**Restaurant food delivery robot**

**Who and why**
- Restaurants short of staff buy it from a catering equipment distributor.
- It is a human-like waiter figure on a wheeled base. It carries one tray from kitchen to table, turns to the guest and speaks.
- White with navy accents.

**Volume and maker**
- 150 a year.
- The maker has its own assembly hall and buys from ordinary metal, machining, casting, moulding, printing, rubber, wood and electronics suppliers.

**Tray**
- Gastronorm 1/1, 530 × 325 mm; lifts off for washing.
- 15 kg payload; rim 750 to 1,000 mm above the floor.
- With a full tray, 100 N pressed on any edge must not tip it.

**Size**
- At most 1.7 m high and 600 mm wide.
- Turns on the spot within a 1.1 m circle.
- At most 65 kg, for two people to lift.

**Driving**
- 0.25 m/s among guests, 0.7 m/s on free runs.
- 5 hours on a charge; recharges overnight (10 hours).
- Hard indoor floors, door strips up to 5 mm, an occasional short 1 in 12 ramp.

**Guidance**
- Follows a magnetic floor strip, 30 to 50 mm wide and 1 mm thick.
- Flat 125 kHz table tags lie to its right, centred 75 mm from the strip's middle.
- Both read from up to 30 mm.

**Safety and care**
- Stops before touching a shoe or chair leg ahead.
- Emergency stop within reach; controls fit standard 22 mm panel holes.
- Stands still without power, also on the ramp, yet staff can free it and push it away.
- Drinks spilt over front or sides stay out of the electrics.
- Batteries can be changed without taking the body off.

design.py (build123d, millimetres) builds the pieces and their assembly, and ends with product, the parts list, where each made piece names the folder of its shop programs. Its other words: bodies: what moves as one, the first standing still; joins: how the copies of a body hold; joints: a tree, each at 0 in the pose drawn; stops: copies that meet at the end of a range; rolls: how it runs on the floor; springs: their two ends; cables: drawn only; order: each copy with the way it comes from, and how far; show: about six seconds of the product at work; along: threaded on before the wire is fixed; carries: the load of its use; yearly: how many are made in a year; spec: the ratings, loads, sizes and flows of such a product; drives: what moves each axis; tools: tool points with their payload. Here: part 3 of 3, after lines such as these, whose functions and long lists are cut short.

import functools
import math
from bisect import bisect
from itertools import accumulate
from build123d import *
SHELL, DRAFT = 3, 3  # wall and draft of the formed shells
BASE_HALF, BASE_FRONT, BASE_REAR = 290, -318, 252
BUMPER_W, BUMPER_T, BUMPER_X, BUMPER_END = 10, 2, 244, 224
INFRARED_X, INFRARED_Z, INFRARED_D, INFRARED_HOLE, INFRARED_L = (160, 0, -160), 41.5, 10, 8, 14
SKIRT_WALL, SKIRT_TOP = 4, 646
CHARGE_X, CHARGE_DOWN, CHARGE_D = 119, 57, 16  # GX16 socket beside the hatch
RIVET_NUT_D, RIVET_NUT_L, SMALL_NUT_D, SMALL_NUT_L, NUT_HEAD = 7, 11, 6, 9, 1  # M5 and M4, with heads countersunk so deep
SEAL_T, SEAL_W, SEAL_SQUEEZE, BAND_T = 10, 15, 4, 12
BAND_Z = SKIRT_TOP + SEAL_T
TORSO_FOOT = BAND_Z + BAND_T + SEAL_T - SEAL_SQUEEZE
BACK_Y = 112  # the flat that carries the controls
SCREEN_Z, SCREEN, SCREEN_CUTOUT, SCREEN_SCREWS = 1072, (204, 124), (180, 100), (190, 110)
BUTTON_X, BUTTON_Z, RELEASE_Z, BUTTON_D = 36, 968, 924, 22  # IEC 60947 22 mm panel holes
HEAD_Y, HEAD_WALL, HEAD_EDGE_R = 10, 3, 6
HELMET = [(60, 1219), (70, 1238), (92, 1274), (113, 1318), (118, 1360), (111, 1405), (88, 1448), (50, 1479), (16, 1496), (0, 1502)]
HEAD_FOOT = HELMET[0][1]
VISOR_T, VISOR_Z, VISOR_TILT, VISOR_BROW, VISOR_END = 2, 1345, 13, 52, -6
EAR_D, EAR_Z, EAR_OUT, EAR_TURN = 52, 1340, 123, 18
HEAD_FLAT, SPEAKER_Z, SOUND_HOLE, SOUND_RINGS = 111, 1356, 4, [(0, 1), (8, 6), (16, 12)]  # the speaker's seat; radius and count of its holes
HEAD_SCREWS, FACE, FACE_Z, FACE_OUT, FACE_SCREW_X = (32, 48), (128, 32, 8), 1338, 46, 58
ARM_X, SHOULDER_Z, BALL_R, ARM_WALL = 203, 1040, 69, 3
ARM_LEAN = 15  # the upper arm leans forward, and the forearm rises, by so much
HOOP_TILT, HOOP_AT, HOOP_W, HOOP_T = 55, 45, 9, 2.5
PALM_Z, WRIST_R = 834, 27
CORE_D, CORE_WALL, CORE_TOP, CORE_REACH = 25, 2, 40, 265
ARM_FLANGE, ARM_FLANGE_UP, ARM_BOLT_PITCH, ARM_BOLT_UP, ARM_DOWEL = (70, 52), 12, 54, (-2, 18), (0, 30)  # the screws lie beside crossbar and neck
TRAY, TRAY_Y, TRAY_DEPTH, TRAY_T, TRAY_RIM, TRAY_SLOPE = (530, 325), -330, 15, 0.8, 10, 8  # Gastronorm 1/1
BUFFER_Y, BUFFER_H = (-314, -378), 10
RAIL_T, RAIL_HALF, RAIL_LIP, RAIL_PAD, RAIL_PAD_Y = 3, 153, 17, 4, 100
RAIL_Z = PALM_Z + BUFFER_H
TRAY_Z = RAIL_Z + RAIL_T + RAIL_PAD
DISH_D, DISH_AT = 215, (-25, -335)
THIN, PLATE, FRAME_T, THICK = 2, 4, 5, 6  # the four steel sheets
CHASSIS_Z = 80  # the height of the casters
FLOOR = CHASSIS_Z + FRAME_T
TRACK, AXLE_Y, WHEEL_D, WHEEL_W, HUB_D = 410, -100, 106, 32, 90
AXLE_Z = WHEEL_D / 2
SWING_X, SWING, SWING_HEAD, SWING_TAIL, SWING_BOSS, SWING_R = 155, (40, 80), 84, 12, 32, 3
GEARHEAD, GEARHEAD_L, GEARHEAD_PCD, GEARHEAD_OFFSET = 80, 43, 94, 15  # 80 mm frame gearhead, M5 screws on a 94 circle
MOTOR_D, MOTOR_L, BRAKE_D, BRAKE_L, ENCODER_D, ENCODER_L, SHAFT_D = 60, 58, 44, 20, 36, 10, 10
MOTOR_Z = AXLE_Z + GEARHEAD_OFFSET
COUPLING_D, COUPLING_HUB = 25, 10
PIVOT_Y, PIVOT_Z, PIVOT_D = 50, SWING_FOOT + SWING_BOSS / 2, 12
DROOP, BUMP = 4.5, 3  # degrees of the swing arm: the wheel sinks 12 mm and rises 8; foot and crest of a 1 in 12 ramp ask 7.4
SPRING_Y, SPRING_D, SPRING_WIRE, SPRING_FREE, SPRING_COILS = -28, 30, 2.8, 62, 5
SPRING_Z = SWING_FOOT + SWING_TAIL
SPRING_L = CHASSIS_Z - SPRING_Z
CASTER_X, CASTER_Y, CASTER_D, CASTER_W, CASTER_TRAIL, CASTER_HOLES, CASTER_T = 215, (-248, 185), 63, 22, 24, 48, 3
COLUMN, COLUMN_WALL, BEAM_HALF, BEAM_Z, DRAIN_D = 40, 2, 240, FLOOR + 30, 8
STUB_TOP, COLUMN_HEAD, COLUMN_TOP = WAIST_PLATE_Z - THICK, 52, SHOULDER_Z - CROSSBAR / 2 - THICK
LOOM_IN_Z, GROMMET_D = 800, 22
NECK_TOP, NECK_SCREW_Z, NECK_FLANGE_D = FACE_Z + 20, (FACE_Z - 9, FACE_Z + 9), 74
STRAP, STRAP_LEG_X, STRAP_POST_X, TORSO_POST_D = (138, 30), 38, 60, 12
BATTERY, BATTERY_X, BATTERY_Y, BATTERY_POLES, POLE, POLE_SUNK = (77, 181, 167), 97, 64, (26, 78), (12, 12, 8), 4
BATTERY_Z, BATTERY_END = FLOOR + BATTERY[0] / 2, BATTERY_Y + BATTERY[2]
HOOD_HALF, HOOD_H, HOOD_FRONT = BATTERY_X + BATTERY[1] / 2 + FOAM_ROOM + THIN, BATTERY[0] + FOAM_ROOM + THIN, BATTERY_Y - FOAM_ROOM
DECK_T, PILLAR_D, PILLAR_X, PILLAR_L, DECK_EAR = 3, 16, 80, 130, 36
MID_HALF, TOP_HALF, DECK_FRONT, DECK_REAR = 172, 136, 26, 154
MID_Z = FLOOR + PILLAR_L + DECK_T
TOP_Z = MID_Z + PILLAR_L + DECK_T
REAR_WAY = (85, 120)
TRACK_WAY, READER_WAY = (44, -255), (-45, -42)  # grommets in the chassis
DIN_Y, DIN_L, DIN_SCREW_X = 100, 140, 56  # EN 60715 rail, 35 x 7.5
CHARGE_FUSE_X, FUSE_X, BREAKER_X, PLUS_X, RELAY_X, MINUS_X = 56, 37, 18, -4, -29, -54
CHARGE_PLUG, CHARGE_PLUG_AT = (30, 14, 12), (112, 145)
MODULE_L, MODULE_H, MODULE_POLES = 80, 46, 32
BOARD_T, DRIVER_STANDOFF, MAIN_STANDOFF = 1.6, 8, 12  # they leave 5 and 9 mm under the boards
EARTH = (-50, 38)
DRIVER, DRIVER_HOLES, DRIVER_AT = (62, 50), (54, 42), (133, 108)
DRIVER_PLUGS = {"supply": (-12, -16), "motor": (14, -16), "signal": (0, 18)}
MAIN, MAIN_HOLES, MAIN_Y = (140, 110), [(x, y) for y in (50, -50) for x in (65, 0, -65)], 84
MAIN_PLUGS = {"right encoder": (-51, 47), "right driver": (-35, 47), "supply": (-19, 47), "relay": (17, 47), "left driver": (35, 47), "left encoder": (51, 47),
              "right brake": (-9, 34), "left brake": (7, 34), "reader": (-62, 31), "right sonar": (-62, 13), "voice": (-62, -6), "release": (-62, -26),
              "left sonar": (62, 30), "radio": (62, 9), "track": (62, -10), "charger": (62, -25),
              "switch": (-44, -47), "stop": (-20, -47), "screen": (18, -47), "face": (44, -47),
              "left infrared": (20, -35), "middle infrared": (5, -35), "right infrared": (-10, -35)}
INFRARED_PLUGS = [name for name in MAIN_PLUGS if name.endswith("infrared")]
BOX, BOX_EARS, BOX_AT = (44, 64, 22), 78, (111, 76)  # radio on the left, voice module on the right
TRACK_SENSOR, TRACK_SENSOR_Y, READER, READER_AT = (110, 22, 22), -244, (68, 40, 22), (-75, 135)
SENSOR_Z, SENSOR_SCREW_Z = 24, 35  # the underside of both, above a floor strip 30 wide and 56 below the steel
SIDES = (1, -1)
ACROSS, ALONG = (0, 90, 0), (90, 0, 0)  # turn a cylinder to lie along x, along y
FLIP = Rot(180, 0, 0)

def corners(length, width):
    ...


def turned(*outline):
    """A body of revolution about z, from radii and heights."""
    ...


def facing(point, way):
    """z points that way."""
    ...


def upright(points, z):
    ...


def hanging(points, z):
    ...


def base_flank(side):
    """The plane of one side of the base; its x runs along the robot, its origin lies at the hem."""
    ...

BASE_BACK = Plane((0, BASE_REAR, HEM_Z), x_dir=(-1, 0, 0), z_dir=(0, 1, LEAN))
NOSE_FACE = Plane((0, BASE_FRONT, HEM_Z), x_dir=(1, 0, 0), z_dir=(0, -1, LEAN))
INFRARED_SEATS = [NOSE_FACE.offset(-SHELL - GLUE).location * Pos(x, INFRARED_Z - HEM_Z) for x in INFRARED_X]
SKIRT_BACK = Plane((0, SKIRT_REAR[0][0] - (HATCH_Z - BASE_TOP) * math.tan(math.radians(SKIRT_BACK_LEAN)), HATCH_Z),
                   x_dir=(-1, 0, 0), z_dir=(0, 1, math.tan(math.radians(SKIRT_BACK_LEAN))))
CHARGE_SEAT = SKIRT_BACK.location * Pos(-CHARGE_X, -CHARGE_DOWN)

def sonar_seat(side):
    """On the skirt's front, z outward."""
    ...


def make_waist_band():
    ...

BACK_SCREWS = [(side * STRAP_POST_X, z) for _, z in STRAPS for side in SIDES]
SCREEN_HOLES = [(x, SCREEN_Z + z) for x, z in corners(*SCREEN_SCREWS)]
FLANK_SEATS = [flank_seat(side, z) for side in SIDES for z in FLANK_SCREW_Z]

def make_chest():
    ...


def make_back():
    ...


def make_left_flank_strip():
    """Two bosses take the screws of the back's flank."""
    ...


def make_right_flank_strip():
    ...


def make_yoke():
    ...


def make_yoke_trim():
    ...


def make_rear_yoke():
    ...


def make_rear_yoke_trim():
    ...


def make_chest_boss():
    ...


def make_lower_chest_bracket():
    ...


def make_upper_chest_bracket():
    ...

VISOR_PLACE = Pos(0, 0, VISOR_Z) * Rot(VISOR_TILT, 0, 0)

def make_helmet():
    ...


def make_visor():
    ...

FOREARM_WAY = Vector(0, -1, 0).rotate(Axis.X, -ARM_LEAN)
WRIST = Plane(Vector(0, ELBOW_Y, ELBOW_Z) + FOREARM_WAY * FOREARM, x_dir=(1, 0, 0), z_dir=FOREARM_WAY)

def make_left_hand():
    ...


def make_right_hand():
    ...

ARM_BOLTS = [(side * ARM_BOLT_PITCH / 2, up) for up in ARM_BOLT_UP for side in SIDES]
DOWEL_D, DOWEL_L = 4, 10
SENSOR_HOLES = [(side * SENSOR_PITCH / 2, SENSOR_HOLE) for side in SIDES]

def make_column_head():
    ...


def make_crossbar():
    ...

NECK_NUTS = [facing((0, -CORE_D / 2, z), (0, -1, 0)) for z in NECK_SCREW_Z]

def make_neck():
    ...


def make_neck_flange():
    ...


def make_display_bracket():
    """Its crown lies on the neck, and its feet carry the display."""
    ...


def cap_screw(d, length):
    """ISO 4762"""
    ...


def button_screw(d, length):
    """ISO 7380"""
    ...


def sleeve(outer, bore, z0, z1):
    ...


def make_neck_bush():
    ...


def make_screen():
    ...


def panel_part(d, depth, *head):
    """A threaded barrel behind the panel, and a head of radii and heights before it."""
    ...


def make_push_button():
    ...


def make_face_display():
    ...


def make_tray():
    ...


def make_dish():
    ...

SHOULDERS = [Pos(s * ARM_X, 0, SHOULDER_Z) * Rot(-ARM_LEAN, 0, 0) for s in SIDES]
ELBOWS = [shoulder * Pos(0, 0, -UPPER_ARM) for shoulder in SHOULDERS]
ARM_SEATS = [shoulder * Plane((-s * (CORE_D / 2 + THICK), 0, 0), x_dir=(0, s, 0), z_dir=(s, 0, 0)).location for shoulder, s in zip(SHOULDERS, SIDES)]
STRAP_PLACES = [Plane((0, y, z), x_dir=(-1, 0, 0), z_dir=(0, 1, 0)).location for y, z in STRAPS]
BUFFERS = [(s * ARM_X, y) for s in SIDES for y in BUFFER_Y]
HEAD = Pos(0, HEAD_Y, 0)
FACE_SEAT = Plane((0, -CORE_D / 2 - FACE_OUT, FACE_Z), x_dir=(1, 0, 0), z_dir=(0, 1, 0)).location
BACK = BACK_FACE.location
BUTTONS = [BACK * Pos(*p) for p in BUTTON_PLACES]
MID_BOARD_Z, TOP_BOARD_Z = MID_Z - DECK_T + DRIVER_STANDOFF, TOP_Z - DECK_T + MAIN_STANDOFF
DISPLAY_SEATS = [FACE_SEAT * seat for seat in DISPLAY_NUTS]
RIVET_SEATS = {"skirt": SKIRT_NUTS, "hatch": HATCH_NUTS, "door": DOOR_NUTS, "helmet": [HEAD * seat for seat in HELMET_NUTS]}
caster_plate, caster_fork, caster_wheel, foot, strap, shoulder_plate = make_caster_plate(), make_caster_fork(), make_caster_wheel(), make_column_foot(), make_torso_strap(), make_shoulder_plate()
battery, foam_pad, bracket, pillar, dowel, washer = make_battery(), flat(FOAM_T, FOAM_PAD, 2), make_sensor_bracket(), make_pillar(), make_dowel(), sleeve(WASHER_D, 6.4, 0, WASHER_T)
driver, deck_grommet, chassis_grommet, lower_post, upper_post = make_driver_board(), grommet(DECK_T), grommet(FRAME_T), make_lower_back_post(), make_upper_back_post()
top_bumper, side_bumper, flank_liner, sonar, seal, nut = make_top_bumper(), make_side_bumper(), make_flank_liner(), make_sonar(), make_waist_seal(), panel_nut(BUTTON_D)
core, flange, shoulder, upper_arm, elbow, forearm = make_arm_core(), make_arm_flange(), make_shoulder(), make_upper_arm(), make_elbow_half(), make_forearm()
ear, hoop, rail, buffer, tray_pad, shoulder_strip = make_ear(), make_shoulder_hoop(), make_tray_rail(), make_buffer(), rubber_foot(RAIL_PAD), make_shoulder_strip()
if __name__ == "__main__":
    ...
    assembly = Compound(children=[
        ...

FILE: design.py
        Pos(0, 0, BAND_Z) * make_waist_band(),  # Waist band-1
        *[Pos(0, 0, z) * seal for z in (SKIRT_TOP, BAND_Z + BAND_T)],  # Waist seal
        Pos(0, 0, COLUMN_TOP) * make_column_head(),  # Column head-1
        Pos(0, 0, SHOULDER_Z) * make_crossbar(),  # Crossbar-1
        *[at * Pos(0, 0, -THICK) * shoulder_plate for at in ARM_SEATS],  # Shoulder plate
        Location() * make_neck(),  # Neck-1
        Pos(0, 0, HEAD_FOOT) * make_neck_flange(),  # Neck flange-1
        Pos(0, 0, NECK_TOP) * make_neck_bush(),  # Neck bush-1
        *[at * core for at in ELBOWS],  # Arm core
        *[at * flange for at in ARM_SEATS],  # Arm flange
        *[at * Pos(*ARM_DOWEL, -DOWEL_L / 2) * dowel for at in ARM_SEATS],  # Arm dowel
        *[at * Pos(x, y, -THICK) * FLIP * cap_screw(6, 12) for at in ARM_SEATS for x, y in ARM_BOLTS],  # Arm screw
        *[at * Rot(0, 0, 90 - 90 * s) * shoulder for at, s in zip(SHOULDERS, SIDES)],  # Shoulder
        *[at * Rot(-HOOP_TILT, 0, 0) * hoop for at in SHOULDERS],  # Shoulder hoop
        *[at * upper_arm for at in SHOULDERS],  # Upper arm
        *[at * turn * elbow for at in ELBOWS for turn in (Location(), Location((0, 0, 0), (0, -1, 1), 180))],  # Elbow half
        *[at * Rot(*ALONG) * forearm for at in ELBOWS],  # Forearm
        Pos(ARM_X, 0, 0) * WRIST.location * make_left_hand(),  # Left hand-1
        Pos(-ARM_X, 0, 0) * WRIST.location * make_right_hand(),  # Right hand-1
        *[at * sleeve(6, 5, -8, 0) for at in upright(BUFFERS, PALM_Z)],  # Hand insert
        *[at * buffer for at in upright(BUFFERS, PALM_Z)],  # Tray buffer
        *[Pos(s * ARM_X, TRAY_Y, RAIL_Z) * Rot(0, 0, 90 - 90 * s) * rail for s in SIDES],  # Tray rail
        *[at * button_screw(5, 8) for at in upright(BUFFERS, RAIL_Z + RAIL_T)],  # Tray rail screw
        *[Pos(0, TRAY_Y, 0) * at * tray_pad for at in hanging(corners(2 * ARM_X, 2 * RAIL_PAD_Y), RAIL_Z + RAIL_T)],  # Tray pad
        Pos(0, TRAY_Y, TRAY_Z) * make_tray(),  # Tray-1
        Pos(*DISH_AT, TRAY_Z + TRAY_T) * make_dish(),  # Dish-1
        Location() * make_chest(),  # Chest-1
        Location() * make_yoke(),  # Yoke-1
        Location() * make_yoke_trim(),  # Yoke trim-1
        Location() * make_chest_boss(),  # Chest boss-1
        Location() * make_lower_chest_bracket(),  # Lower chest bracket-1
        Location() * make_upper_chest_bracket(),  # Upper chest bracket-1
        Location() * make_left_flank_strip(),  # Left flank strip-1
        Location() * make_right_flank_strip(),  # Right flank strip-1
        *[Rot(0, 0, 90 - 90 * s) * shoulder_strip for s in SIDES],  # Shoulder strip
        *[at * Pos(0, 0, -SHELL) * sleeve(6, 5, -8, 0) for at in FLANK_SEATS],  # Flank insert
        *[at * Pos(s * STRAP_LEG_X, 0) * sleeve(6, 5, -8, 0) for at in STRAP_PLACES for s in SIDES],  # Chest insert
        *[at * Pos(s * STRAP_LEG_X, 0, PLATE) * button_screw(5, 12) for at in STRAP_PLACES for s in SIDES],  # Chest screw
        *[STRAP_PLACES[0] * Pos(s * STRAP_POST_X, 0, PLATE) * lower_post for s in SIDES],  # Lower back post
        *[STRAP_PLACES[1] * Pos(s * STRAP_POST_X, 0, PLATE) * upper_post for s in SIDES],  # Upper back post
        *[at * Pos(s * STRAP_POST_X, 0) * FLIP * button_screw(5, 12) for at in STRAP_PLACES for s in SIDES],  # Back post screw
        Location() * make_back(),  # Back-1
        Location() * make_rear_yoke(),  # Rear yoke-1
        Location() * make_rear_yoke_trim(),  # Rear yoke trim-1
        *[BACK * Pos(*p) * button_screw(5, 12) for p in BACK_SCREWS],  # Back screw
        *[at * button_screw(5, 10) for at in FLANK_SEATS],  # Flank screw
        BACK * Pos(0, SCREEN_Z) * make_screen(),  # Touch screen-1
        *[BACK * Pos(*p, -SHELL) * FLIP * button_screw(4, 8) for p in SCREEN_HOLES],  # Screen screw
        BUTTONS[0] * panel_part(BUTTON_D, 36, (14, 0), (14, 4), (9, 4), (9, 13), (19, 15), (19, 21), (12, 25)),  # Emergency stop button-1
        BUTTONS[1] * make_push_button(),  # Power switch-1
        BUTTONS[2] * make_push_button(),  # Brake release button-1
        *[at * Pos(0, 0, -SHELL) * nut for at in BUTTONS],  # Button nut
        HEAD * make_helmet(),  # Helmet-1
        HEAD * VISOR_PLACE * make_visor(),  # Visor-1
        *[HEAD * Rot(0, 0, 90 - s * (90 - EAR_TURN)) * ear for s in SIDES],  # Ear
        HEAD * facing((0, HEAD_FLAT - HEAD_WALL, SPEAKER_Z), (0, -1, 0)) * turned((0, 3), (21, 0), (25, 0), (25, 3), (14, 10), (14, 18), (0, 18)),  # Speaker-1
        *[at * button_screw(5, 16) for at in hanging(corners(*HEAD_SCREWS), HEAD_FOOT - PLATE)],  # Head screw
        FACE_SEAT * make_display_bracket(),  # Display bracket-1
        *[at * Pos(0, 0, THIN) * button_screw(4, 12) for at in NECK_NUTS],  # Neck screw
        FACE_SEAT * FLIP * make_face_display(),  # Face display-1
        *[at * Pos(0, 0, FACE[2]) * button_screw(4, 16) for at in DISPLAY_SEATS],  # Display screw
    ])

# ---------------------------------------------------------------- product

WHITE, NAVY, GREY, BLACK = "#f4f6f8 paint", "#131c44 paint", "dark grey paint", "black plastic"
STEEL, TURNED, ALU_BAR, ALU_SHEET = "mild steel S235", "free-cutting steel 11SMnPb30", "aluminium 6061-T6", "aluminium 5052-H32"

MADE = [
    (STEEL, GREY, "Chassis, Column foot, Cross beam, Column stub, Column cap, Column, Waist plate, Torso strap, Column head, Crossbar, Shoulder plate, Neck, Neck flange, Arm core, Arm flange"),
    (STEEL, "zinc steel", "Pivot lug, Display bracket"),
    (TURNED, "zinc steel", "Pivot pin, Spring post, Bearing spacer, Hub spacer"),
    ("steel C45", "blackened steel", "Axle"),
    ("spring steel", "steel", "Suspension spring"),
    ("phosphor bronze", "bronze", "Pivot bush"),
    ("stainless steel 304", "stainless steel", "Tray rail"),
    (ALU_BAR, "aluminium", "Swing arm, Bearing block, Wheel hub, Pillar, Battery stay, Lower back post, Upper back post"),
    (ALU_SHEET, "aluminium", "Middle deck, Upper deck, Sensor bracket, Battery hood"),
    (ALU_SHEET, WHITE, "Service hatch, Battery door"),
    ("acetal (POM)", "white plastic", "Battery clamp"),
    ("ABS", "#f4f6f8 plastic", "Base cover, Chest, Back, Yoke, Rear yoke, Upper arm, Forearm"),
    ("ABS", "#131c44 plastic", "Elbow half, Flank liner, Nose liner"),
    ("PA6", WHITE, "Skirt, Helmet"),
    ("PA6", NAVY, "Shoulder"),
    ("acrylic", "#f4f6f8 plastic", "Waist band"),
    ("acrylic", "#0c1230 plastic", "Visor"),
    ("PA12", WHITE, "Chest boss, Ear, Shoulder hoop"),
    ("PETG", NAVY, "Left hand, Right hand"),
    ("PA12", "grey plastic", "Lower chest bracket, Upper chest bracket"),
    ("PA12", "white plastic", "Left flank strip, Right flank strip, Shoulder strip"),
    ("rubber EPDM", "#131c44 rubber", "Top bumper, Side bumper"),
    ("foam", "#131c44 foam", "Waist seal"),
    ("FR4", "green plastic", "Driver board, Main board"),
]
STANDARD = {
    "ISO4762 M4x12": "Block screw", "ISO4762 M5x55": "Motor screw", "ISO4762 M6x12": "Thread-locked wheel screw, Column screw, Arm screw", "ISO4762 M6x16": "Pivot screw", "ISO4762 M6x70": "Spring screw",
    "ISO7380 M3x6": "Board screw", "ISO7380 M4x6": "Sensor bracket screw, Hood screw, Earth screw", "ISO7380 M4x8": "Sensor screw, Screen screw",
    "ISO7380 M4x12": "Mounting rail screw, Module screw, Neck screw", "ISO7380 M4x16": "Display screw",
    "ISO7380 M5x8": "Tray rail screw, Caster screw", "ISO7380 M5x10": "Lug screw, Foot screw, Cover screw, Flank screw", "ISO7380 M5x12": "Stay screw, Chest screw, Back post screw, Back screw",
    "ISO7380 M5x16": "Clamp screw, Door screw, Skirt screw, Hatch screw, Head screw",
    "ISO7380 M8x16": "Pillar screw", "ISO4026 M4x8": "Coupling set screw", "ISO2338 4x10": "Arm dowel, Column dowel", "ISO7089 M5": "Caster washer",
    "BEARING 6002": "Bearing outer ring, Bearing inner ring",  # sealed on both sides, with raised clearance (2RS C3)
    "STANDOFF M3x8": "Driver standoff", "STANDOFF M3x12": "Main standoff", "INSERT M5x8": "Hand insert, Chest insert, Flank insert", "FOOT 12x4": "Tray pad",
}
# Its shaft is cut to order, 10 x 14 with a flat
GEARMOTOR = "geared DC motor 24 V 25 W, 3000 rpm, ratio 20:1, 80 mm frame, with spring-applied brake 0.15 N m (24 V 4 W to release, from 18 V), Hall encoder and suppression capacitors"
COUPLING, CASTER = "jaw coupling 25 x 30, bores 10, 5 N m", "swivel castor 63 mm, 80 high, soft non-marking tread, double ball race, 50 kg"


def unit(what, finish, grams, material, *threads):
    return {"bought": what, "finish": finish, "grams": grams, "material": material, **({"threads": list(threads)} if threads else {})}


def thread(d, pitch, start, end, male=False):
    return {"male": male, "d": d, "pitch": pitch, "from": list(start), "to": list(end)}


SENSOR_THREADS = [thread(4, 0.7, (x, 0, SENSOR_SCREW_Z), (x, -8, SENSOR_SCREW_Z)) for x, _ in SENSOR_HOLES]
UNITS = {
    "Gearmotor": unit(GEARMOTOR, "black paint", 2000, "steel"),
    "Gearmotor shaft": unit(GEARMOTOR, "steel", 20, "steel"),
    "Coupling hub": unit(COUPLING, "aluminium", 14, "aluminium", thread(4, 0.7, (0, SHAFT_D / 2, -COUPLING_HUB / 2), (0, COUPLING_D / 2, -COUPLING_HUB / 2))),
    "Coupling spider": unit(COUPLING, "red plastic", 3, "TPU"),
    "Tyre": unit("polyurethane tread ring 106 x 90 x 32, non-marking", "grey rubber", 90, "rubber"),
    "Key": unit("parallel key DIN 6885 A 5 x 5 x 14", "steel", 2, "steel"),
    **{name: unit("large washer ISO 7093 M6", "zinc steel", 3, "steel") for name in ("Wheel washer", "Stop washer")},
    "Caster plate": unit(CASTER, "zinc steel", 130, "steel"),
    "Caster fork": unit(CASTER, "zinc steel", 110, "steel"),
    "Caster wheel": unit(CASTER, "grey rubber", 70, "rubber"),
    "Infrared sensor": unit("push-in infrared time-of-flight sensor, 60 degree field in zones, its lower half blanked, set to 0.35 m, NPN output normally closed, 30 ms, 12 V 0.2 W, in a rubber sleeve", "black rubber", 5, "rubber"),
    "Skirt bead": unit("bead of white polyurethane sealant", "#f4f6f8 rubber", 25, "rubber"),
    "Track sensor": unit("magnetic track sensor, Hall array, 12 V 0.5 W", BLACK, 120, "ABS", *SENSOR_THREADS),
    "Card reader": unit("RFID card reader 125 kHz, 12 V 0.6 W", BLACK, 100, "ABS", *SENSOR_THREADS),
    "Battery": unit("sealed AGM lead-acid battery 12 V 22 Ah, 181 x 77 x 167, M5 terminals", BLACK, 6300, "ABS"),
    "Battery pad": unit("self-adhesive foam pad 40 x 24 x 6, soft EPDM sponge", "black foam", 0.6, "foam"),
    "Neck bush": unit("rubber edge bush for a 21 mm bore", "black rubber", 1, "rubber"),
    "Column grommet": unit("rubber grommet for a 22 mm hole in 2 mm", "black rubber", 1, "rubber"),
    "Deck grommet": unit("rubber grommet for a 22 mm hole in 3 mm", "black rubber", 1, "rubber"),
    "Chassis grommet": unit("rubber grommet for a 22 mm hole in 5 mm", "black rubber", 1, "rubber"),
    "Thermal pad": unit("thermal pad 24 x 22 x 5.5, silicone-free, 3 W/mK, self-adhesive", "blue rubber", 7, "rubber"),
    "Earth lug": unit("ring terminal M4, tinned", "steel", 0.5, "copper"),
    "Mounting rail": unit("DIN rail EN 60715 35 x 7.5, slotted", "zinc steel", 45, "steel"),
    "Fuse": unit("clip-on DIN rail fuse holder with 10 x 38 fuse 15 A", "white plastic", 60, "PA6"),
    "Charge fuse": unit("clip-on DIN rail fuse holder with 10 x 38 fuse 5 A", "white plastic", 60, "PA6"),
    "Charger plug": unit("latching wire-to-wire connector, 3 poles, 9 A, on a self-adhesive mount", "white plastic", 6, "PA6"),
    "Breaker": unit("clip-on DIN rail circuit breaker 10 A 60 V DC", "white plastic", 110, "PA6"),
    "Plus terminal block": unit("clip-on DIN rail distribution terminal block 40 A", "red plastic", 50, "PA6"),
    "Minus terminal block": unit("clip-on DIN rail distribution terminal block 40 A", "blue plastic", 50, "PA6"),
    "Motor relay": unit("clip-on DIN rail power relay, coil 24 V 0.9 W, contact 30 A at 28 V DC", "grey plastic", 90, "PA6"),
    "Radio receiver": unit("2.4 GHz remote control receiver, 5 V 0.2 W, serial", BLACK, 50, "ABS"),
    "Voice module": unit("voice playback module with amplifier, 12 V 3 W", BLACK, 60, "ABS"),
    "Charge socket": unit("GX16 panel socket, 3 recessed female contacts, 5 A", "chrome", 12, "zinc", thread(CHARGE_D, 1, (0, 0, 0), (0, 0, -14), True)),
    "Socket nut": unit("panel nut M16 x 1", "chrome", 3, "brass", thread(CHARGE_D, 1, (0, 0, 0), (0, 0, -3))),
    "Ultrasonic sensor": unit("push-in ultrasonic range sensor 48 kHz, 0.15 to 4 m, 5 V 0.1 W, in a rubber sleeve", "black rubber", 15, "rubber"),
    "Rivet nut": unit("knurled rivet nut M5, countersunk head", "zinc steel", 2, "steel", thread(5, 0.8, (0, 0, 0), (0, 0, -RIVET_NUT_L))),
    "Small rivet nut": unit("knurled rivet nut M4, countersunk head", "zinc steel", 1, "steel", thread(4, 0.7, (0, 0, 0), (0, 0, -SMALL_NUT_L))),
    "Tray buffer": unit("rubber buffer 20 x 10, M5 stud and M5 socket", "black rubber", 12, "rubber", thread(5, 0.8, (0, 0, 0), (0, 0, -7), True), thread(5, 0.8, (0, 0, BUFFER_H), (0, 0, BUFFER_H - 6))),
    "Tray": unit("stainless serving tray 530 x 325 (Gastronorm 1/1), shallow", "stainless steel", 1200, "stainless steel 304"),
    "Dish": {**unit("china dinner plate 215 mm", "white ceramic", 380, "ceramic"), "prop": True},
    **{name: unit("soft edge trim strip 7 x 4, cut to length", "#131c44 rubber", 20, "rubber") for name in ("Yoke trim", "Rear yoke trim")},
    "Touch screen": unit("7 inch panel touch screen, 12 V 3 W, serial", BLACK, 420, "ABS", *[thread(4, 0.7, (x, y, 0), (x, y, 6)) for x, y in corners(*SCREEN_SCREWS)]),
    "Emergency stop button": unit("emergency stop button 22 mm, latching, normally closed, 24 V 3 A", "red plastic", 60, "PA6", thread(BUTTON_D, 1, (0, 0, 0), (0, 0, -14), True)),
    "Power switch": unit("latching push switch 22 mm, 24 V 3 A", "stainless steel", 35, "stainless steel 304", thread(BUTTON_D, 1, (0, 0, 0), (0, 0, -14), True)),
    "Brake release button": unit("momentary push button 22 mm, two normally open poles, 24 V 3 A", "yellow plastic", 35, "PA6", thread(BUTTON_D, 1, (0, 0, 0), (0, 0, -14), True)),
    "Button nut": unit("panel nut M22 x 1", "chrome", 5, "brass", thread(BUTTON_D, 1, (0, 0, 0), (0, 0, -3))),
    "Face display": unit("LED matrix display 32 x 8, 5 V 1 W", BLACK, 60, "ABS"),
    "Speaker": unit("speaker 50 mm, 8 ohm 3 W", BLACK, 55, "steel"),
}


def each(name, first, last=None):
    """Copies by their numbers; from 1, if only a count is given."""
    return [f"{name}-{k}" for k in (range(first, last + 1) if last else range(1, first + 1))]


def share(name, count, k):
    """The copies on side k (1 left, 2 right), where each side has so many."""
    return each(name, count * (k - 1) + 1, count * k)


def rivet_nuts(where):
    places = [place for place, seats in RIVET_SEATS.items() for _ in seats]
    return [f"Rivet nut-{k}" for k, place in enumerate(places, 1) if place == where]


def put(copies, way=None, travel=40):
    return {"put": [copies] if isinstance(copies, str) else copies, **({"from": list(way), "travel": travel} if way else {})}


def along(copy, *path):
    return {"put": [copy], "path": [list(move) for move in path]}


def aside(name, *steps):
    return {"group": name, "steps": list(steps)}


UP, DOWN, FRONT, REAR = (0, 0, 1), (0, 0, -1), (0, -1, 0), (0, 1, 0)
ARM_UP = Vector(UP).rotate(Axis.X, -ARM_LEAN)
FLANK_WAYS = [Plane(seat).z_dir for seat in FLANK_SEATS]
BOTH = list(zip((1, 2), SIDES, ("left", "right")))


def drive_steps(k, s, side):
    out, inward, inner, outer = (s, 0, 0), (-s, 0, 0), 2 * k - 1, 2 * k
    return [
        aside(f"{side} axle",
              put(f"Bearing block-{k}"), put([f"Bearing outer ring-{inner}", f"Bearing inner ring-{inner}"], inward), put(f"Axle-{k}", inward, 70), put(f"Bearing spacer-{k}", out, 50),
              put([f"Bearing outer ring-{outer}", f"Bearing inner ring-{outer}"], out), put(f"Coupling hub-{outer}", inward), put(f"Coupling set screw-{outer}", UP), put(f"Coupling spider-{k}", inward)),
        aside(f"{side} motor", put([f"Gearmotor-{k}", f"Gearmotor shaft-{k}"]), put(f"Coupling hub-{inner}", out), put(f"Coupling set screw-{inner}", UP)),
        aside(f"{side} wheel", put(f"Wheel hub-{k}"), put(f"Tyre-{k}", out)),
        aside(f"{side} drive",
              put(f"Swing arm-{k}"), put(f"Pivot bush-{inner}", out), put(f"Pivot bush-{outer}", inward), put(f"@{side} axle", out, 60), put(share("Block screw", 3, k), out),
              put(f"@{side} motor", inward), put(share("Motor screw", 4, k), inward, 70), put(f"Hub spacer-{k}", out), put(f"Key-{k}", UP), put(f"@{side} wheel", out, 50),
              put(f"Wheel washer-{k}", out), put(f"Thread-locked wheel screw-{k}", out), put(f"Pivot pin-{k}", out, 60),
              put(f"Pivot lug-{inner}", out), put(f"Pivot screw-{inner}", out), put(f"Pivot lug-{outer}", inward), put(f"Pivot screw-{outer}", inward),
              put(f"Suspension spring-{k}", UP), put(f"Spring post-{k}", UP, 70)),
        put(f"@{side} drive", DOWN, 120), put(share("Lug screw", 4, k), DOWN, 60), put(f"Stop washer-{k}", DOWN), put(f"Spring screw-{k}", DOWN, 80),
    ]


def arm_steps(k, s, side):
    hand_copy = f"{side.capitalize()} hand-1"
    return [
        aside(f"{side} sleeve", put(f"Shoulder-{k}"), put(f"Shoulder hoop-{k}", -ARM_UP.rotate(Axis.X, -HOOP_TILT)), put(f"Upper arm-{k}", -ARM_UP)),
        aside(f"{side} arm",
              put(f"Arm core-{k}"), put(f"Arm flange-{k}", (-s, 0, 0)), put(f"Arm dowel-{k}", (-s, 0, 0)),
              put(f"Elbow half-{2 * k - 1}", (1, 0, 0), 50), put(f"Elbow half-{2 * k}", (-1, 0, 0), 50), along(f"@{side} sleeve", ARM_UP * 30, (-s * 15, 0, 0), ARM_UP * 300),
              put(f"Forearm-{k}", FOREARM_WAY, 220), put(hand_copy, FOREARM_WAY, 80), put(share("Hand insert", 2, k), UP)),
        put(f"@{side} arm", (s, 0, 0), 80), put(share("Arm screw", 4, k), (-s, 0, 0), 60),
    ]


ORDER = [
    put("Chassis-1"), put(each("Chassis grommet", 2), UP),
    *[step for side in BOTH for step in drive_steps(*side)],
    *[put([f"Caster {name}-{k}" for name in ("plate", "fork", "wheel")], DOWN, 90) for k in range(1, 5)],
    put(each("Caster washer", 16), DOWN, 80), put(each("Caster screw", 16), DOWN, 80),
    aside("track sensor", put("Sensor bracket-1"), put("Track sensor-1", FRONT), put(each("Sensor screw", 2), REAR)), put("@track sensor", DOWN, 60),
    aside("card reader", put("Sensor bracket-2"), put("Card reader-1", FRONT), put(each("Sensor screw", 3, 4), REAR)), put("@card reader", DOWN, 60),
    put(each("Sensor bracket screw", 4), DOWN, 60), put("Earth lug-1", UP), put("Earth screw-1", UP),
    aside("stub", put("Cross beam-1"), put("Column foot-1", (1, 0, 0)), put("Column foot-2", (-1, 0, 0)), put("Column stub-1", UP), put("Column cap-1", UP), put(each("Column dowel", 2), UP)),
    put("@stub", UP, 60), put(each("Foot screw", 4), UP, 60),
    aside("battery hood", put("Battery hood-1"), put(each("Battery pad", 4), REAR, 110), put(each("Battery pad", 5, 6), DOWN), put("Battery pad-7", (-1, 0, 0)), put("Battery pad-8", (1, 0, 0)),
          put("Battery stay-1", REAR, 110), put("Stay screw-1", FRONT)),
    put("@battery hood", UP, 90), put(each("Hood screw", 4), UP, 90),
    put(each("Pillar", 4), UP, 140), put(each("Pillar screw", 4), DOWN, 60),
    aside("middle deck",
          put("Middle deck-1"), put(each("Driver standoff", 8), DOWN), put(each("Small rivet nut", 2), UP), put(each("Deck grommet", 2), UP), put(each("Pillar", 5, 8), UP), put(each("Pillar screw", 5, 8), DOWN),
          put(each("Thermal pad", 2), UP), put(each("Driver board", 2), UP), put(each("Board screw", 8), UP), put("Mounting rail-1", UP), put(each("Mounting rail screw", 2), UP),
          *[put(name, UP, 110) for name in ("Minus terminal block-1", "Motor relay-1", "Plus terminal block-1", "Breaker-1", "Fuse-1", "Charge fuse-1", "Charger plug-1")]),
    along("@middle deck", (0, 0, 12), (0, 320, 0)), put(each("Pillar screw", 9, 12), UP),
    aside("upper deck",
          put("Upper deck-1"), put(each("Main standoff", 6), DOWN), put(each("Small rivet nut", 3, 6), UP), put(each("Deck grommet", 3, 4), UP), put("Main board-1", UP), put(each("Board screw", 9, 14), UP),
          put(["Radio receiver-1", "Voice module-1"], UP), put(each("Module screw", 4), UP)),
    along("@upper deck", (0, 0, 12), (0, 320, 0)), put(each("Pillar screw", 13, 16), UP),
    aside("base cover",
          put("Base cover-1"), put(rivet_nuts("door"), BASE_BACK.z_dir), along("Nose liner-1", (0, 60, -30), (0, 0, -160)), put(each("Infrared sensor", 3), NOSE_FACE.z_dir),
          put(each("Top bumper", 2), (0, -1, 1)), put("Side bumper-1", (1, 0, 0)), put("Side bumper-2", (-1, 0, 0))),
    aside("skirt",
          put("Skirt-1"), put(rivet_nuts("skirt"), DOWN), put(rivet_nuts("hatch"), SKIRT_BACK.z_dir),
          along("Flank liner-1", (-90, 0, 0), (0, 0, -460)), along("Flank liner-2", (90, 0, 0), (0, 0, -460)), put(each("Ultrasonic sensor", 2), sonar_seat(1).z_dir),
          put("Charge socket-1", SKIRT_BACK.z_dir), put("Socket nut-1", -SKIRT_BACK.z_dir),
          put("@base cover", DOWN), put(each("Skirt screw", 4), DOWN), {**put("Skirt bead-1"), "in_place": "poured"}),
    put("@skirt", UP, 680), put(each("Cover screw", 3), base_flank(1).z_dir), put(each("Cover screw", 4, 6), base_flank(-1).z_dir),
    put(each("Battery", 2), REAR, 200), put("Battery clamp-1", REAR), put("Clamp screw-1", REAR), put("Battery door-1", BASE_BACK.z_dir), put(each("Door screw", 4), BASE_BACK.z_dir),
    put("Waist seal-1", UP), put("Waist band-1", UP), put("Waist seal-2", UP),
    aside("frame",
          put("Waist plate-1"), put("Column-1", UP), put("Torso strap-1", REAR), put("Column head-1", UP), put("Crossbar-1", UP),
          put("Shoulder plate-1", (1, 0, 0)), put("Shoulder plate-2", (-1, 0, 0)), put("Neck-1", UP), put("Neck flange-1", UP, 160), put("Torso strap-2", REAR),
          put("Column grommet-1", REAR), put(each("Small rivet nut", 7, 8), FRONT), put("Neck bush-1", UP)),
    put("@frame", UP), put(each("Column screw", 4), UP),
    *[step for side in BOTH for step in arm_steps(*side)],
    aside("head", put("Helmet-1"), put(rivet_nuts("helmet"), DOWN), along("Speaker-1", (0, -60, 0), (0, 0, -26), (0, -180, 0)), put("Ear-1", (1, 0, 0)), put("Ear-2", (-1, 0, 0))),
    put("@head", UP, 150), put(each("Head screw", 4), DOWN),
    aside("display bracket", put("Display bracket-1"), put(each("Small rivet nut", 9, 10), FRONT)), put("@display bracket", FRONT, 110), put(each("Neck screw", 2), FRONT, 110),
    put("Face display-1", FRONT, 70), put(each("Display screw", 2), FRONT, 70), put("Visor-1", Vector(FRONT).rotate(Axis.X, VISOR_TILT), 130),
    put(each("Lower back post", 2) + each("Upper back post", 2), REAR), put(each("Back post screw", 4), FRONT),
    aside("chest",
          put("Chest-1"), put(["Lower chest bracket-1", "Upper chest bracket-1"], REAR, 150), put(each("Chest insert", 4), REAR),
          *[step for k, s, side in BOTH for step in (
              aside(f"{side} strip", put(f"{side.capitalize()} flank strip-1"), *[put(f"Flank insert-{n + 1}", FLANK_WAYS[n]) for n in (2 * k - 2, 2 * k - 1)]),
              along(f"@{side} strip", (-s * 20, 0, 0), (0, 60, 0)), put(f"Shoulder strip-{k}", REAR))],
          put("Yoke-1", FRONT, 140), put("Yoke trim-1", FRONT, 140), put("Chest boss-1", FRONT)),
    along("@chest", (0, -150, 0), (0, 0, 200), (0, -300, 0)), put(each("Chest screw", 4), REAR),
    aside("back",
          put("Back-1"), put("Rear yoke-1", REAR, 140), put("Rear yoke trim-1", REAR, 140), put("Touch screen-1", REAR), put(each("Screen screw", 4), FRONT),
          put(["Emergency stop button-1", "Power switch-1", "Brake release button-1"], REAR, 50), put(each("Button nut", 3), FRONT, 50)),
    put("@back", REAR, 200), put(each("Back screw", 4), REAR), *[put(screw, way, 15) for screw, way in zip(each("Flank screw", 4), FLANK_WAYS)],
    put(each("Tray buffer", 4), UP), put(each("Tray rail", 2), UP), put(each("Tray rail screw", 4), UP), put(each("Tray pad", 4), UP),
    put("Service hatch-1", SKIRT_BACK.z_dir), put(each("Hatch screw", 4), SKIRT_BACK.z_dir), put("Tray-1", UP), put("Dish-1", UP),
]


def joined(how, base, *copies):
    return [[copy, base, how] for copy in copies]


JOINS = [
    # MIG welds
    *joined("weld", "Cross beam-1", *each("Column foot", 2)), *joined("weld", "Column stub-1", "Cross beam-1", "Column cap-1"),
    *joined("weld", "Column-1", "Waist plate-1", "Torso strap-1", "Column head-1"),
    *joined("weld", "Crossbar-1", "Column head-1", "Neck-1", *each("Shoulder plate", 2)), *joined("weld", "Neck-1", "Torso strap-2", "Neck flange-1"),
    # Rivet nuts are upset behind the wall; they are drawn without that bulge
    *joined("crimp", "Base cover-1", *rivet_nuts("door")), *joined("crimp", "Skirt-1", *rivet_nuts("skirt"), *rivet_nuts("hatch")), *joined("crimp", "Helmet-1", *rivet_nuts("helmet")),
    *joined("crimp", "Middle deck-1", *each("Small rivet nut", 2)), *joined("crimp", "Upper deck-1", *each("Small rivet nut", 3, 6)),
    *joined("crimp", "Neck-1", *each("Small rivet nut", 7, 8)), *joined("crimp", "Display bracket-1", *each("Small rivet nut", 9, 10)),
    *joined("press", "Middle deck-1", *each("Driver standoff", 8)), *joined("press", "Upper deck-1", *each("Main standoff", 6)), *joined("press", "Column cap-1", *each("Column dowel", 2)),
    *joined("press", "Lower chest bracket-1", *each("Chest insert", 2)), *joined("press", "Upper chest bracket-1", *each("Chest insert", 3, 4)),
    *joined("glue", "Battery hood-1", *each("Battery pad", 8)), *joined("glue", "Middle deck-1", *each("Thermal pad", 2), "Charger plug-1"),
    *joined("glue", "Base cover-1", *each("Top bumper", 2), *each("Side bumper", 2)),
    ["Waist seal-1", "Skirt-1", "glue"], *joined("glue", "Waist band-1", *each("Waist seal", 2)),
    # The liners are bedded in a 1.5 mm bead of elastic adhesive, all round each slot; they are drawn close on the wall
    ["Nose liner-1", "Base cover-1", "glue"], *joined("glue", "Skirt-1", *each("Flank liner", 2), "Skirt bead-1"),
    *joined("snap", "Middle deck-1", *each("Deck grommet", 2)), *joined("snap", "Upper deck-1", *each("Deck grommet", 3, 4)),
    ["Column grommet-1", "Column-1", "snap"], *joined("snap", "Chassis-1", *each("Chassis grommet", 2)),
    *joined("snap", "Skirt-1", *each("Ultrasonic sensor", 2)), *joined("snap", "Nose liner-1", *each("Infrared sensor", 3)), ["Neck bush-1", "Neck-1", "press"],
    # The modules latch onto the rail with their own spring clips, which are not drawn
    *joined("clamp", "Mounting rail-1", "Charge fuse-1", "Fuse-1", "Breaker-1", "Plus terminal block-1", "Motor relay-1", "Minus terminal block-1"),
    *joined("glue", "Chest-1", "Yoke-1", "Yoke trim-1", "Lower chest bracket-1", "Upper chest bracket-1"), *joined("glue", "Yoke-1", "Chest boss-1"),
    *joined("glue", "Back-1", "Rear yoke-1", "Rear yoke trim-1"),
    *joined("glue", "Chest-1", "Left flank strip-1", "Right flank strip-1", *each("Shoulder strip", 2)),
    *joined("glue", "Helmet-1", "Visor-1", "Speaker-1", *each("Ear", 2)),
    *[["Tray-1", pad, "rests"] for pad in each("Tray pad", 4)], ["Dish-1", "Tray-1", "rests"],
    *[join for k, s, side in BOTH for join in (
        *joined("press", f"Swing arm-{k}", *share("Pivot bush", 2, k)), [f"Bearing outer ring-{2 * k - 1}", f"Bearing block-{k}", "press"],
        *joined("press", f"Axle-{k}", *share("Bearing inner ring", 2, k)), [f"Tyre-{k}", f"Wheel hub-{k}", "glue"],
        [f"Arm flange-{k}", f"Arm core-{k}", "weld"], [f"Arm dowel-{k}", f"Arm flange-{k}", "press"],
        *joined("glue", f"Arm core-{k}", *share("Elbow half", 2, k), f"Forearm-{k}", f"{side.capitalize()} hand-1"),
        *joined("glue", f"Elbow half-{2 * k}", f"Elbow half-{2 * k - 1}", f"Upper arm-{k}", f"Forearm-{k}"), *joined("glue", f"Shoulder-{k}", f"Upper arm-{k}", f"Shoulder hoop-{k}"),
        *joined("press", f"{side.capitalize()} hand-1", *share("Hand insert", 2, k)), *joined("glue", f"Tray rail-{k}", *share("Tray pad", 2, k)),
        *joined("press", f"{side.capitalize()} flank strip-1", *share("Flank insert", 2, k)))],
]
BODIES, JOINTS = {"frame": ["Chassis-1"]}, []
CASTERS = {f"{end} {side} caster": (s * CASTER_X, y) for end, y in zip(("front", "rear"), CASTER_Y) for _, s, side in BOTH}
for k, (name, (x, y)) in enumerate(CASTERS.items(), 1):
    BODIES |= {f"{name} fork": [f"Caster fork-{k}"], f"{name} wheel": [f"Caster wheel-{k}"]}
    JOINTS += [{"name": f"{name} swivel", "type": "hinge", "on": "frame", "moves": f"{name} fork", "at": [x, y, CHASSIS_Z - 9], "axis": UP},
               {"name": f"{name} wheel", "type": "hinge", "on": f"{name} fork", "moves": f"{name} wheel", "at": [x, y + CASTER_TRAIL, CASTER_D / 2], "axis": [1, 0, 0]}]
for k, s, side in BOTH:
    BODIES[f"{side} swing arm"] = [f"Swing arm-{k}", f"Bearing block-{k}", f"Gearmotor-{k}", *share("Pivot bush", 2, k), *share("Block screw", 3, k),
                                   *share("Bearing outer ring", 2, k), *share("Motor screw", 4, k)]
    BODIES[f"{side} wheel"] = [*(f"{name}-{k}" for name in "Axle, Bearing spacer, Hub spacer, Key, Wheel hub, Tyre, Wheel washer, Thread-locked wheel screw, Gearmotor shaft, Coupling spider".split(", ")),
                               *share("Bearing inner ring", 2, k), *share("Coupling hub", 2, k), *share("Coupling set screw", 2, k)]
    JOINTS += [{"name": f"{side} suspension", "type": "hinge", "on": "frame", "moves": f"{side} swing arm", "at": [s * SWING_X, PIVOT_Y, PIVOT_Z], "axis": [-1, 0, 0], "range": [-DROOP, BUMP]},
               {"name": f"{side} wheel", "type": "hinge", "on": f"{side} swing arm", "moves": f"{side} wheel", "at": [s * TRACK / 2, AXLE_Y, AXLE_Z], "axis": [1, 0, 0]}]


def lead(d, colour, *way, first="frame"):
    """A cable through corner points, each bent at 3.2 diameters or more; first: the body that carries its start."""
    way = [Vector(p) for p in way]
    runs = [(b - a).normalized() for a, b in zip(way, way[1:])]
    points = [(way[0], runs[0])]
    for corner, before, after in zip(way[1:], runs, runs[1:]):
        back = max(3.2 * d * math.tan(math.radians(before.get_angle(after)) / 2), d)
        points += [(corner - before * back, before), (corner + after * back, after)]
    points.append((way[-1], runs[-1]))
    return {"d": d, "finish": colour + " rubber", "through": [[first if k < 3 else "frame", [round(c, 1) for c in p], [round(c, 3) for c in run]] for k, (p, run) in enumerate(points)]}


def module_pole(x, end, rise):
    """Out of a terminal on the mounting rail (end -1: in front), upward."""
    return [(x, DIN_Y + end * MODULE_POLES, MID_Z + MODULE_H + up) for up in (0, rise)]


def main_plug(name, rise):
    x, y = MAIN_PLUGS[name]
    return [(x, MAIN_Y + y, TOP_BOARD_Z + BOARD_T + up) for up in (0, rise)]


def driver_plug(s, name, z, shift=0):
    x, y = DRIVER_PLUGS[name]
    return [(s * DRIVER_AT[0] + x + shift, DRIVER_AT[1] + y, at) for at in (MID_BOARD_Z + BOARD_T, z)]


def rear_way(s, dx, dy, z0, z1):
    """Through the decks' rear grommets."""
    return [(s * (REAR_WAY[0] + dx), REAR_WAY[1] + dy, z) for z in (z0, z1)]


def from_motor(s, back, d, lane, z):
    """Up from the gearmotor, so far behind its gearhead, and rearward between column and pillars; the long run gives as the wheel springs."""
    x = SWING_X - SWING[0] / 2 - GEARHEAD_L - back
    return [(s * x, AXLE_Y, MOTOR_Z + d / 2), (s * x, AXLE_Y, z), (s * lane, -COLUMN, z), (s * lane, BATTERY_Y, z)]


def from_nose(seat, lane):
    """Up and inward before the chassis' front edge, back over the drives clear of the motors' leads, and up beside the column."""
    end, bend = ((seat * Pos(0, 0, -INFRARED_L - back)).position for back in (0, 7))
    return [end, bend, (0.75 * bend.X, bend.Y, FLOOR + 20), (lane, -COLUMN, 160), (lane, -COLUMN, PLUG_Z + 30), (lane, DECK_FRONT, PLUG_Z + 30)]


def to_torso(start, x, z):
    """Up behind the column, to which it is tied, and between the arms of the waist plate."""
    return [*start, (x, LOOM_Y, TOP_Z + 160), (x, LOOM_Y, z)]


def to_back(name, x, z, loop, goal):
    """In a loop to the back, which can so be taken off by a hand's breadth and unplugged."""
    behind = goal[1] - 28
    return [*to_torso(main_plug(name, 80), x, z), (loop, behind, z + 30), (loop, behind, goal[2]), (goal[0], behind, goal[2]), goal]


def to_head(start, s):
    """Through the column's grommet, and up the neck."""
    return [*to_torso(start, s * 22, TORSO_FOOT + 20), (s * 4, LOOM_Y, LOOM_IN_Z - 40), (s * 4, LOOM_Y, LOOM_IN_Z), (s * 4, 0, LOOM_IN_Z), (s * 4, 0, NECK_TOP + 16)]


def battery_pole(s):
    """Up from the upper pole, to just above the hood."""
    z = FLOOR + HOOD_H + 10
    return [(s * POLE_X, POLE_Y, BATTERY_Z + BATTERY_POLES[0] + POLE[0] / 2), (s * POLE_X, POLE_Y, z)]


def charge_wire(dx, z):
    """Out of the charger plug, and round the pillar beside it."""
    x, y = CHARGE_PLUG_AT
    return [(x + dx, y, MID_Z + CHARGE_PLUG[2]), (x + dx, y, z), (PILLAR_X, DECK_REAR + 8, z)]


PLUG_Z, LOOP_Z, LOOM_Y = TOP_BOARD_Z + BOARD_T, MID_Z + MODULE_H, 54
POLE_X, POLE_Y = BATTERY_X - BATTERY_POLES[1], BATTERY_END - POLE_SUNK - POLE[2] / 2
SOCKET_END = [(CHARGE_SEAT * Pos(0, 0, -back)).position for back in (20, 47)]
# Rails
#   24 V, 22 Ah: two batteries in series -> 15 A fuse -> 10 A breaker -> plus block; the minus block is the return, and is tied to a bare patch of the chassis. 2.5 mm2.
#   24 V drives, 6.4 A peak: plus block -> motor relay -> two driver boards (3.2 A each) -> gearmotors. 1 mm2.
#   24 V logic, 1.2 A: plus block -> main board -> power switch -> converters and stop loop.
#   24 V stop loop, 0.55 A: stop button -> the relay's coil, both brakes and the precharge. Opening it cuts the drives and lets the brakes fall in, without the controller.
#     Each coil freewheels into a 15 V suppressor, so that the brakes fall in within 20 ms.
#     150 ohm charge the drivers' capacitors before the relay closes. The main board reads the drive rail, and keeps the brakes on if the relay has not opened.
#   24 V brake release, 0.33 A: main board's fuse -> release button -> both brakes -> the button's second pole -> minus; a diode keeps it from the relay's coil.
#     While it is held the robot can be wheeled away: switched off, with the stop pressed, or with a flat battery (the controller gives up at 22 V, the brakes at 18).
#   12 V, 0.75 A, from the main board: track sensor, card reader, three infrared sensors, touch screen, voice module (which drives the speaker).
#     An infrared sensor that sees something, or whose lead is off, has the controller stop the drives and let the brakes fall in; it can still back away.
#   5 V, 0.4 A, from the main board: controller, two encoders, two ultrasonic sensors, radio receiver, face display.
#   Charger, 4 A: socket -> plug -> 5 A fuse -> plus block, and back from the minus block; the third contact tells the main board to keep the relay off and the brakes on.
# Each driver takes two control lines from the main board. There each kind of lead has a plug of its own series and size; only left and right, and the three infrared sensors, are alike.
# Plugs, terminal boots, cable ties and the braided sleeve of the loom are not drawn
CABLES = [
    lead(3.5, "red", *[(s * (POLE_X - POLE[1] / 2), POLE_Y, BATTERY_Z - BATTERY_POLES[0]) for s in SIDES]),
    *[lead(3.5, colour, *battery_pole(s), *[(x, DECK_REAR + 10, z) for z in (battery_pole(s)[1][2], LOOP_Z + 16)], *module_pole(x, 1, 16)[::-1]) for s, colour, x in ((1, "red", FUSE_X), (-1, "black", MINUS_X))],
    lead(2.5, "black", *[(EARTH[0] + 6.2, EARTH[1], z) for z in (FLOOR, 145)], *[(EARTH[0] + 6.2, DECK_FRONT - 12, z) for z in (175, LOOP_Z + 16)], *module_pole(MINUS_X + 10, -1, 16)[::-1]),
    *[lead(3.5, "red", *module_pole(a, end, 20), *module_pole(b, end, 20)[::-1]) for a, b, end in ((FUSE_X + 2, BREAKER_X - 3, -1), (BREAKER_X + 5, PLUS_X + 4, 1), (PLUS_X - 2, RELAY_X, 1))],
    *[lead(2.5, colour, *module_pole(x + 6 * s, -1, rise), *driver_plug(s, "supply", LOOP_Z + rise, shift)[::-1]) for s in SIDES for colour, x, rise, shift in (("red", RELAY_X, 36, -2), ("black", MINUS_X, 42, 2))],
    *[lead(2, colour, *module_pole(x - 7, 1, rise), *rear_way(-1, dx, 5, LOOP_Z + rise, PLUG_Z + rise), *main_plug("supply", rise)[::-1]) for colour, x, rise, dx in (("red", PLUS_X, 42, -3), ("black", MINUS_X, 36, 3))],
    lead(3, "grey", *module_pole(RELAY_X - 7, 1, 46), *rear_way(1, -3, 5, LOOP_Z + 46, PLUG_Z + 46), *main_plug("relay", 46)[::-1]),
    lead(5, "black", *SOCKET_END, (CHARGE_X, CHARGE_PLUG_AT[1], MID_Z + CHARGE_PLUG[2])),
    *[lead(2.5, colour, *charge_wire(dx, LOOP_Z + rise), *module_pole(x, 1, rise)[::-1]) for colour, dx, x, rise in (("red", -11, CHARGE_FUSE_X, 20), ("black", -6, MINUS_X + 7, 30))],
    lead(2.5, "red", *module_pole(CHARGE_FUSE_X, -1, 31), *module_pole(PLUS_X - 7, -1, 31)[::-1]),
    lead(1.5, "yellow", *charge_wire(-1, LOOP_Z + 38)[:2], *rear_way(1, 4, 5, LOOP_Z + 38, PLUG_Z + 54), *main_plug("charger", 54)[::-1]),
    *[cable for k, s, side in BOTH for cable in (
        lead(4, "black", *from_motor(s, MOTOR_L / 2, MOTOR_D, 60, 186), *rear_way(s, 2, -5, 186, LOOP_Z), *driver_plug(s, "motor", LOOP_Z)[::-1], first=f"{side} swing arm"),
        lead(3, "blue", *from_motor(s, MOTOR_L + BRAKE_L / 2, BRAKE_D, 28, 178), *rear_way(s, 0, 1, 178, PLUG_Z + 20), *main_plug(f"{side} brake", 20)[::-1], first=f"{side} swing arm"),
        lead(3.5, "grey", *from_motor(s, MOTOR_L + BRAKE_L + ENCODER_L / 2, ENCODER_D, 36, 196), *rear_way(s, -4, -2, 196, PLUG_Z + 26), *main_plug(f"{side} encoder", 26)[::-1], first=f"{side} swing arm"),
        lead(3, "grey", *driver_plug(s, "signal", LOOP_Z + 16), *rear_way(s, 5, 0, LOOP_Z + 16, PLUG_Z + 32), *main_plug(f"{side} driver", 32)[::-1]),
        lead(3.5, "grey", *[sonar_seat(s).offset(-back).origin for back in (20, 70)], *main_plug(f"{side} sonar", 66)[::-1]))],
    lead(3.5, "grey", *[(*TRACK_WAY, z) for z in (SENSOR_Z + TRACK_SENSOR[2], 125)], *[(TRACK_WAY[0], -COLUMN, z) for z in (160, PLUG_Z + 30)], *main_plug("track", 30)[::-1]),
    lead(3.5, "grey", *[(READER_WAY[0], READER_AT[1] - READER[1] / 2, z) for z in (SENSOR_Z + READER[2], 64)], *[(*READER_WAY, z) for z in (64, PLUG_Z + 50)], *main_plug("reader", 50)[::-1]),
    *[lead(2, "grey", *from_nose(seat, lane), *main_plug(name, 30)[::-1]) for seat, lane, name in zip(INFRARED_SEATS, (32, -26, -32), INFRARED_PLUGS)],
    *[lead(3.5, "grey", *[(s * BOX_AT[0], BOX_AT[1] + 8, z) for z in (TOP_Z + BOX[2], PLUG_Z + 40)], *main_plug(name, 40)[::-1]) for s, name in ((1, "radio"), (-1, "voice"))],
    lead(3.5, "grey", *to_back("screen", 30, 880, 104, (0, BACK_Y - 22, SCREEN_Z))),
    lead(3, "yellow", *to_back("stop", -36, 870, -92, (-BUTTON_X, BACK_Y - 36, BUTTON_Z))),
    lead(3, "red", *to_back("switch", -29, 830, 92, (BUTTON_X, BACK_Y - 36, BUTTON_Z))),
    lead(3.5, "blue", *to_back("release", -43, 810, -40, (0, BACK_Y - 36, RELEASE_Z))),
    lead(3, "grey", *to_head(main_plug("face", 60), 1), (20, -34, NECK_TOP + 16), (20, -34, FACE_Z), (20, -CORE_D / 2 - FACE_OUT, FACE_Z)),
    lead(3, "black", *to_head([(-BOX_AT[0], LOOM_Y, z) for z in (TOP_Z + BOX[2], PLUG_Z + 60)], -1), (-4, HEAD_Y + HEAD_FLAT - HEAD_WALL - 18, SPEAKER_Z)),
]
SPIN = round(90 * TRACK / WHEEL_D)  # degrees of each wheel in a quarter turn on the spot

product = {
    "name": "Restaurant food delivery robot",
    "yearly": 150,
    "pieces": {**{name: {"folder": name.lower().replace(" ", "_").replace("-", "_"), "material": material, "finish": finish} for material, finish, names in MADE for name in names.split(", ")},
               **{name: {"bought": what} for what, names in STANDARD.items() for name in names.split(", ")}, **UNITS},
    "bodies": BODIES,
    "joins": JOINS,
    "joints": JOINTS,
    "stops": [{"joint": f"{side} suspension", "at": at, "between": [f"Swing arm-{k}", f"{stop}-{k}"]} for k, s, side in BOTH for at, stop in ((-DROOP, "Stop washer"), (BUMP, "Spring post"))],
    "springs": [{"copy": f"Suspension spring-{k}", "from": [f"{side} swing arm", [s * SWING_X, SPRING_Y, SPRING_Z]], "to": ["frame", [s * SWING_X, SPRING_Y, SPRING_Z + SPRING_L]]} for k, s, side in BOTH],
    "drives": [{"joint": f"{side} wheel", "by": [f"Gearmotor-{k}", f"Gearmotor shaft-{k}"], "rated": 1.47, "peak": 3, "speed": 900, "brake": True} for k, s, side in BOTH],
    "rolls": {"along": FRONT, "wheels": [["left wheel", "Tyre-1"], ["right wheel", "Tyre-2"], *[[f"{name} wheel", f"Caster wheel-{k}"] for k, name in enumerate(CASTERS, 1)]]},
    "tools": [{"on": "Tray-1", "at": [0, TRAY_Y, TRAY_Z + TRAY_T], "payload_kg": 15}],
    "carries": [{"on": ["Tray-1"], "newtons": 150}],
    "cables": CABLES,
    "order": ORDER,
    "show": [{"move": {"roll": 400}, "seconds": 1.6},
             {"move": {"roll": 460, "left suspension": BUMP, "right suspension": BUMP}, "seconds": 0.3},
             {"move": {"roll": 520, "left suspension": 0, "right suspension": 0}, "seconds": 0.3},
             {"move": {"left wheel": SPIN, "right wheel": -SPIN, **{f"{name} swivel": round(math.degrees(math.atan2(y - AXLE_Y, x))) for name, (x, y) in CASTERS.items()}}, "seconds": 2},
             {"light": True, "seconds": 0.7},
             {"move": {"roll": 820, **{f"{name} swivel": 0 for name in CASTERS}}, "seconds": 1.3}],
    "spec": {"size": [2 * (BASE_HALF + BUMPER_T), BASE_REAR - TRAY_Y + TRAY[1] / 2, HELMET[-1][1]], "grams": 57000, "volts": 24, "watts": 73, "run_hours": 5},
}
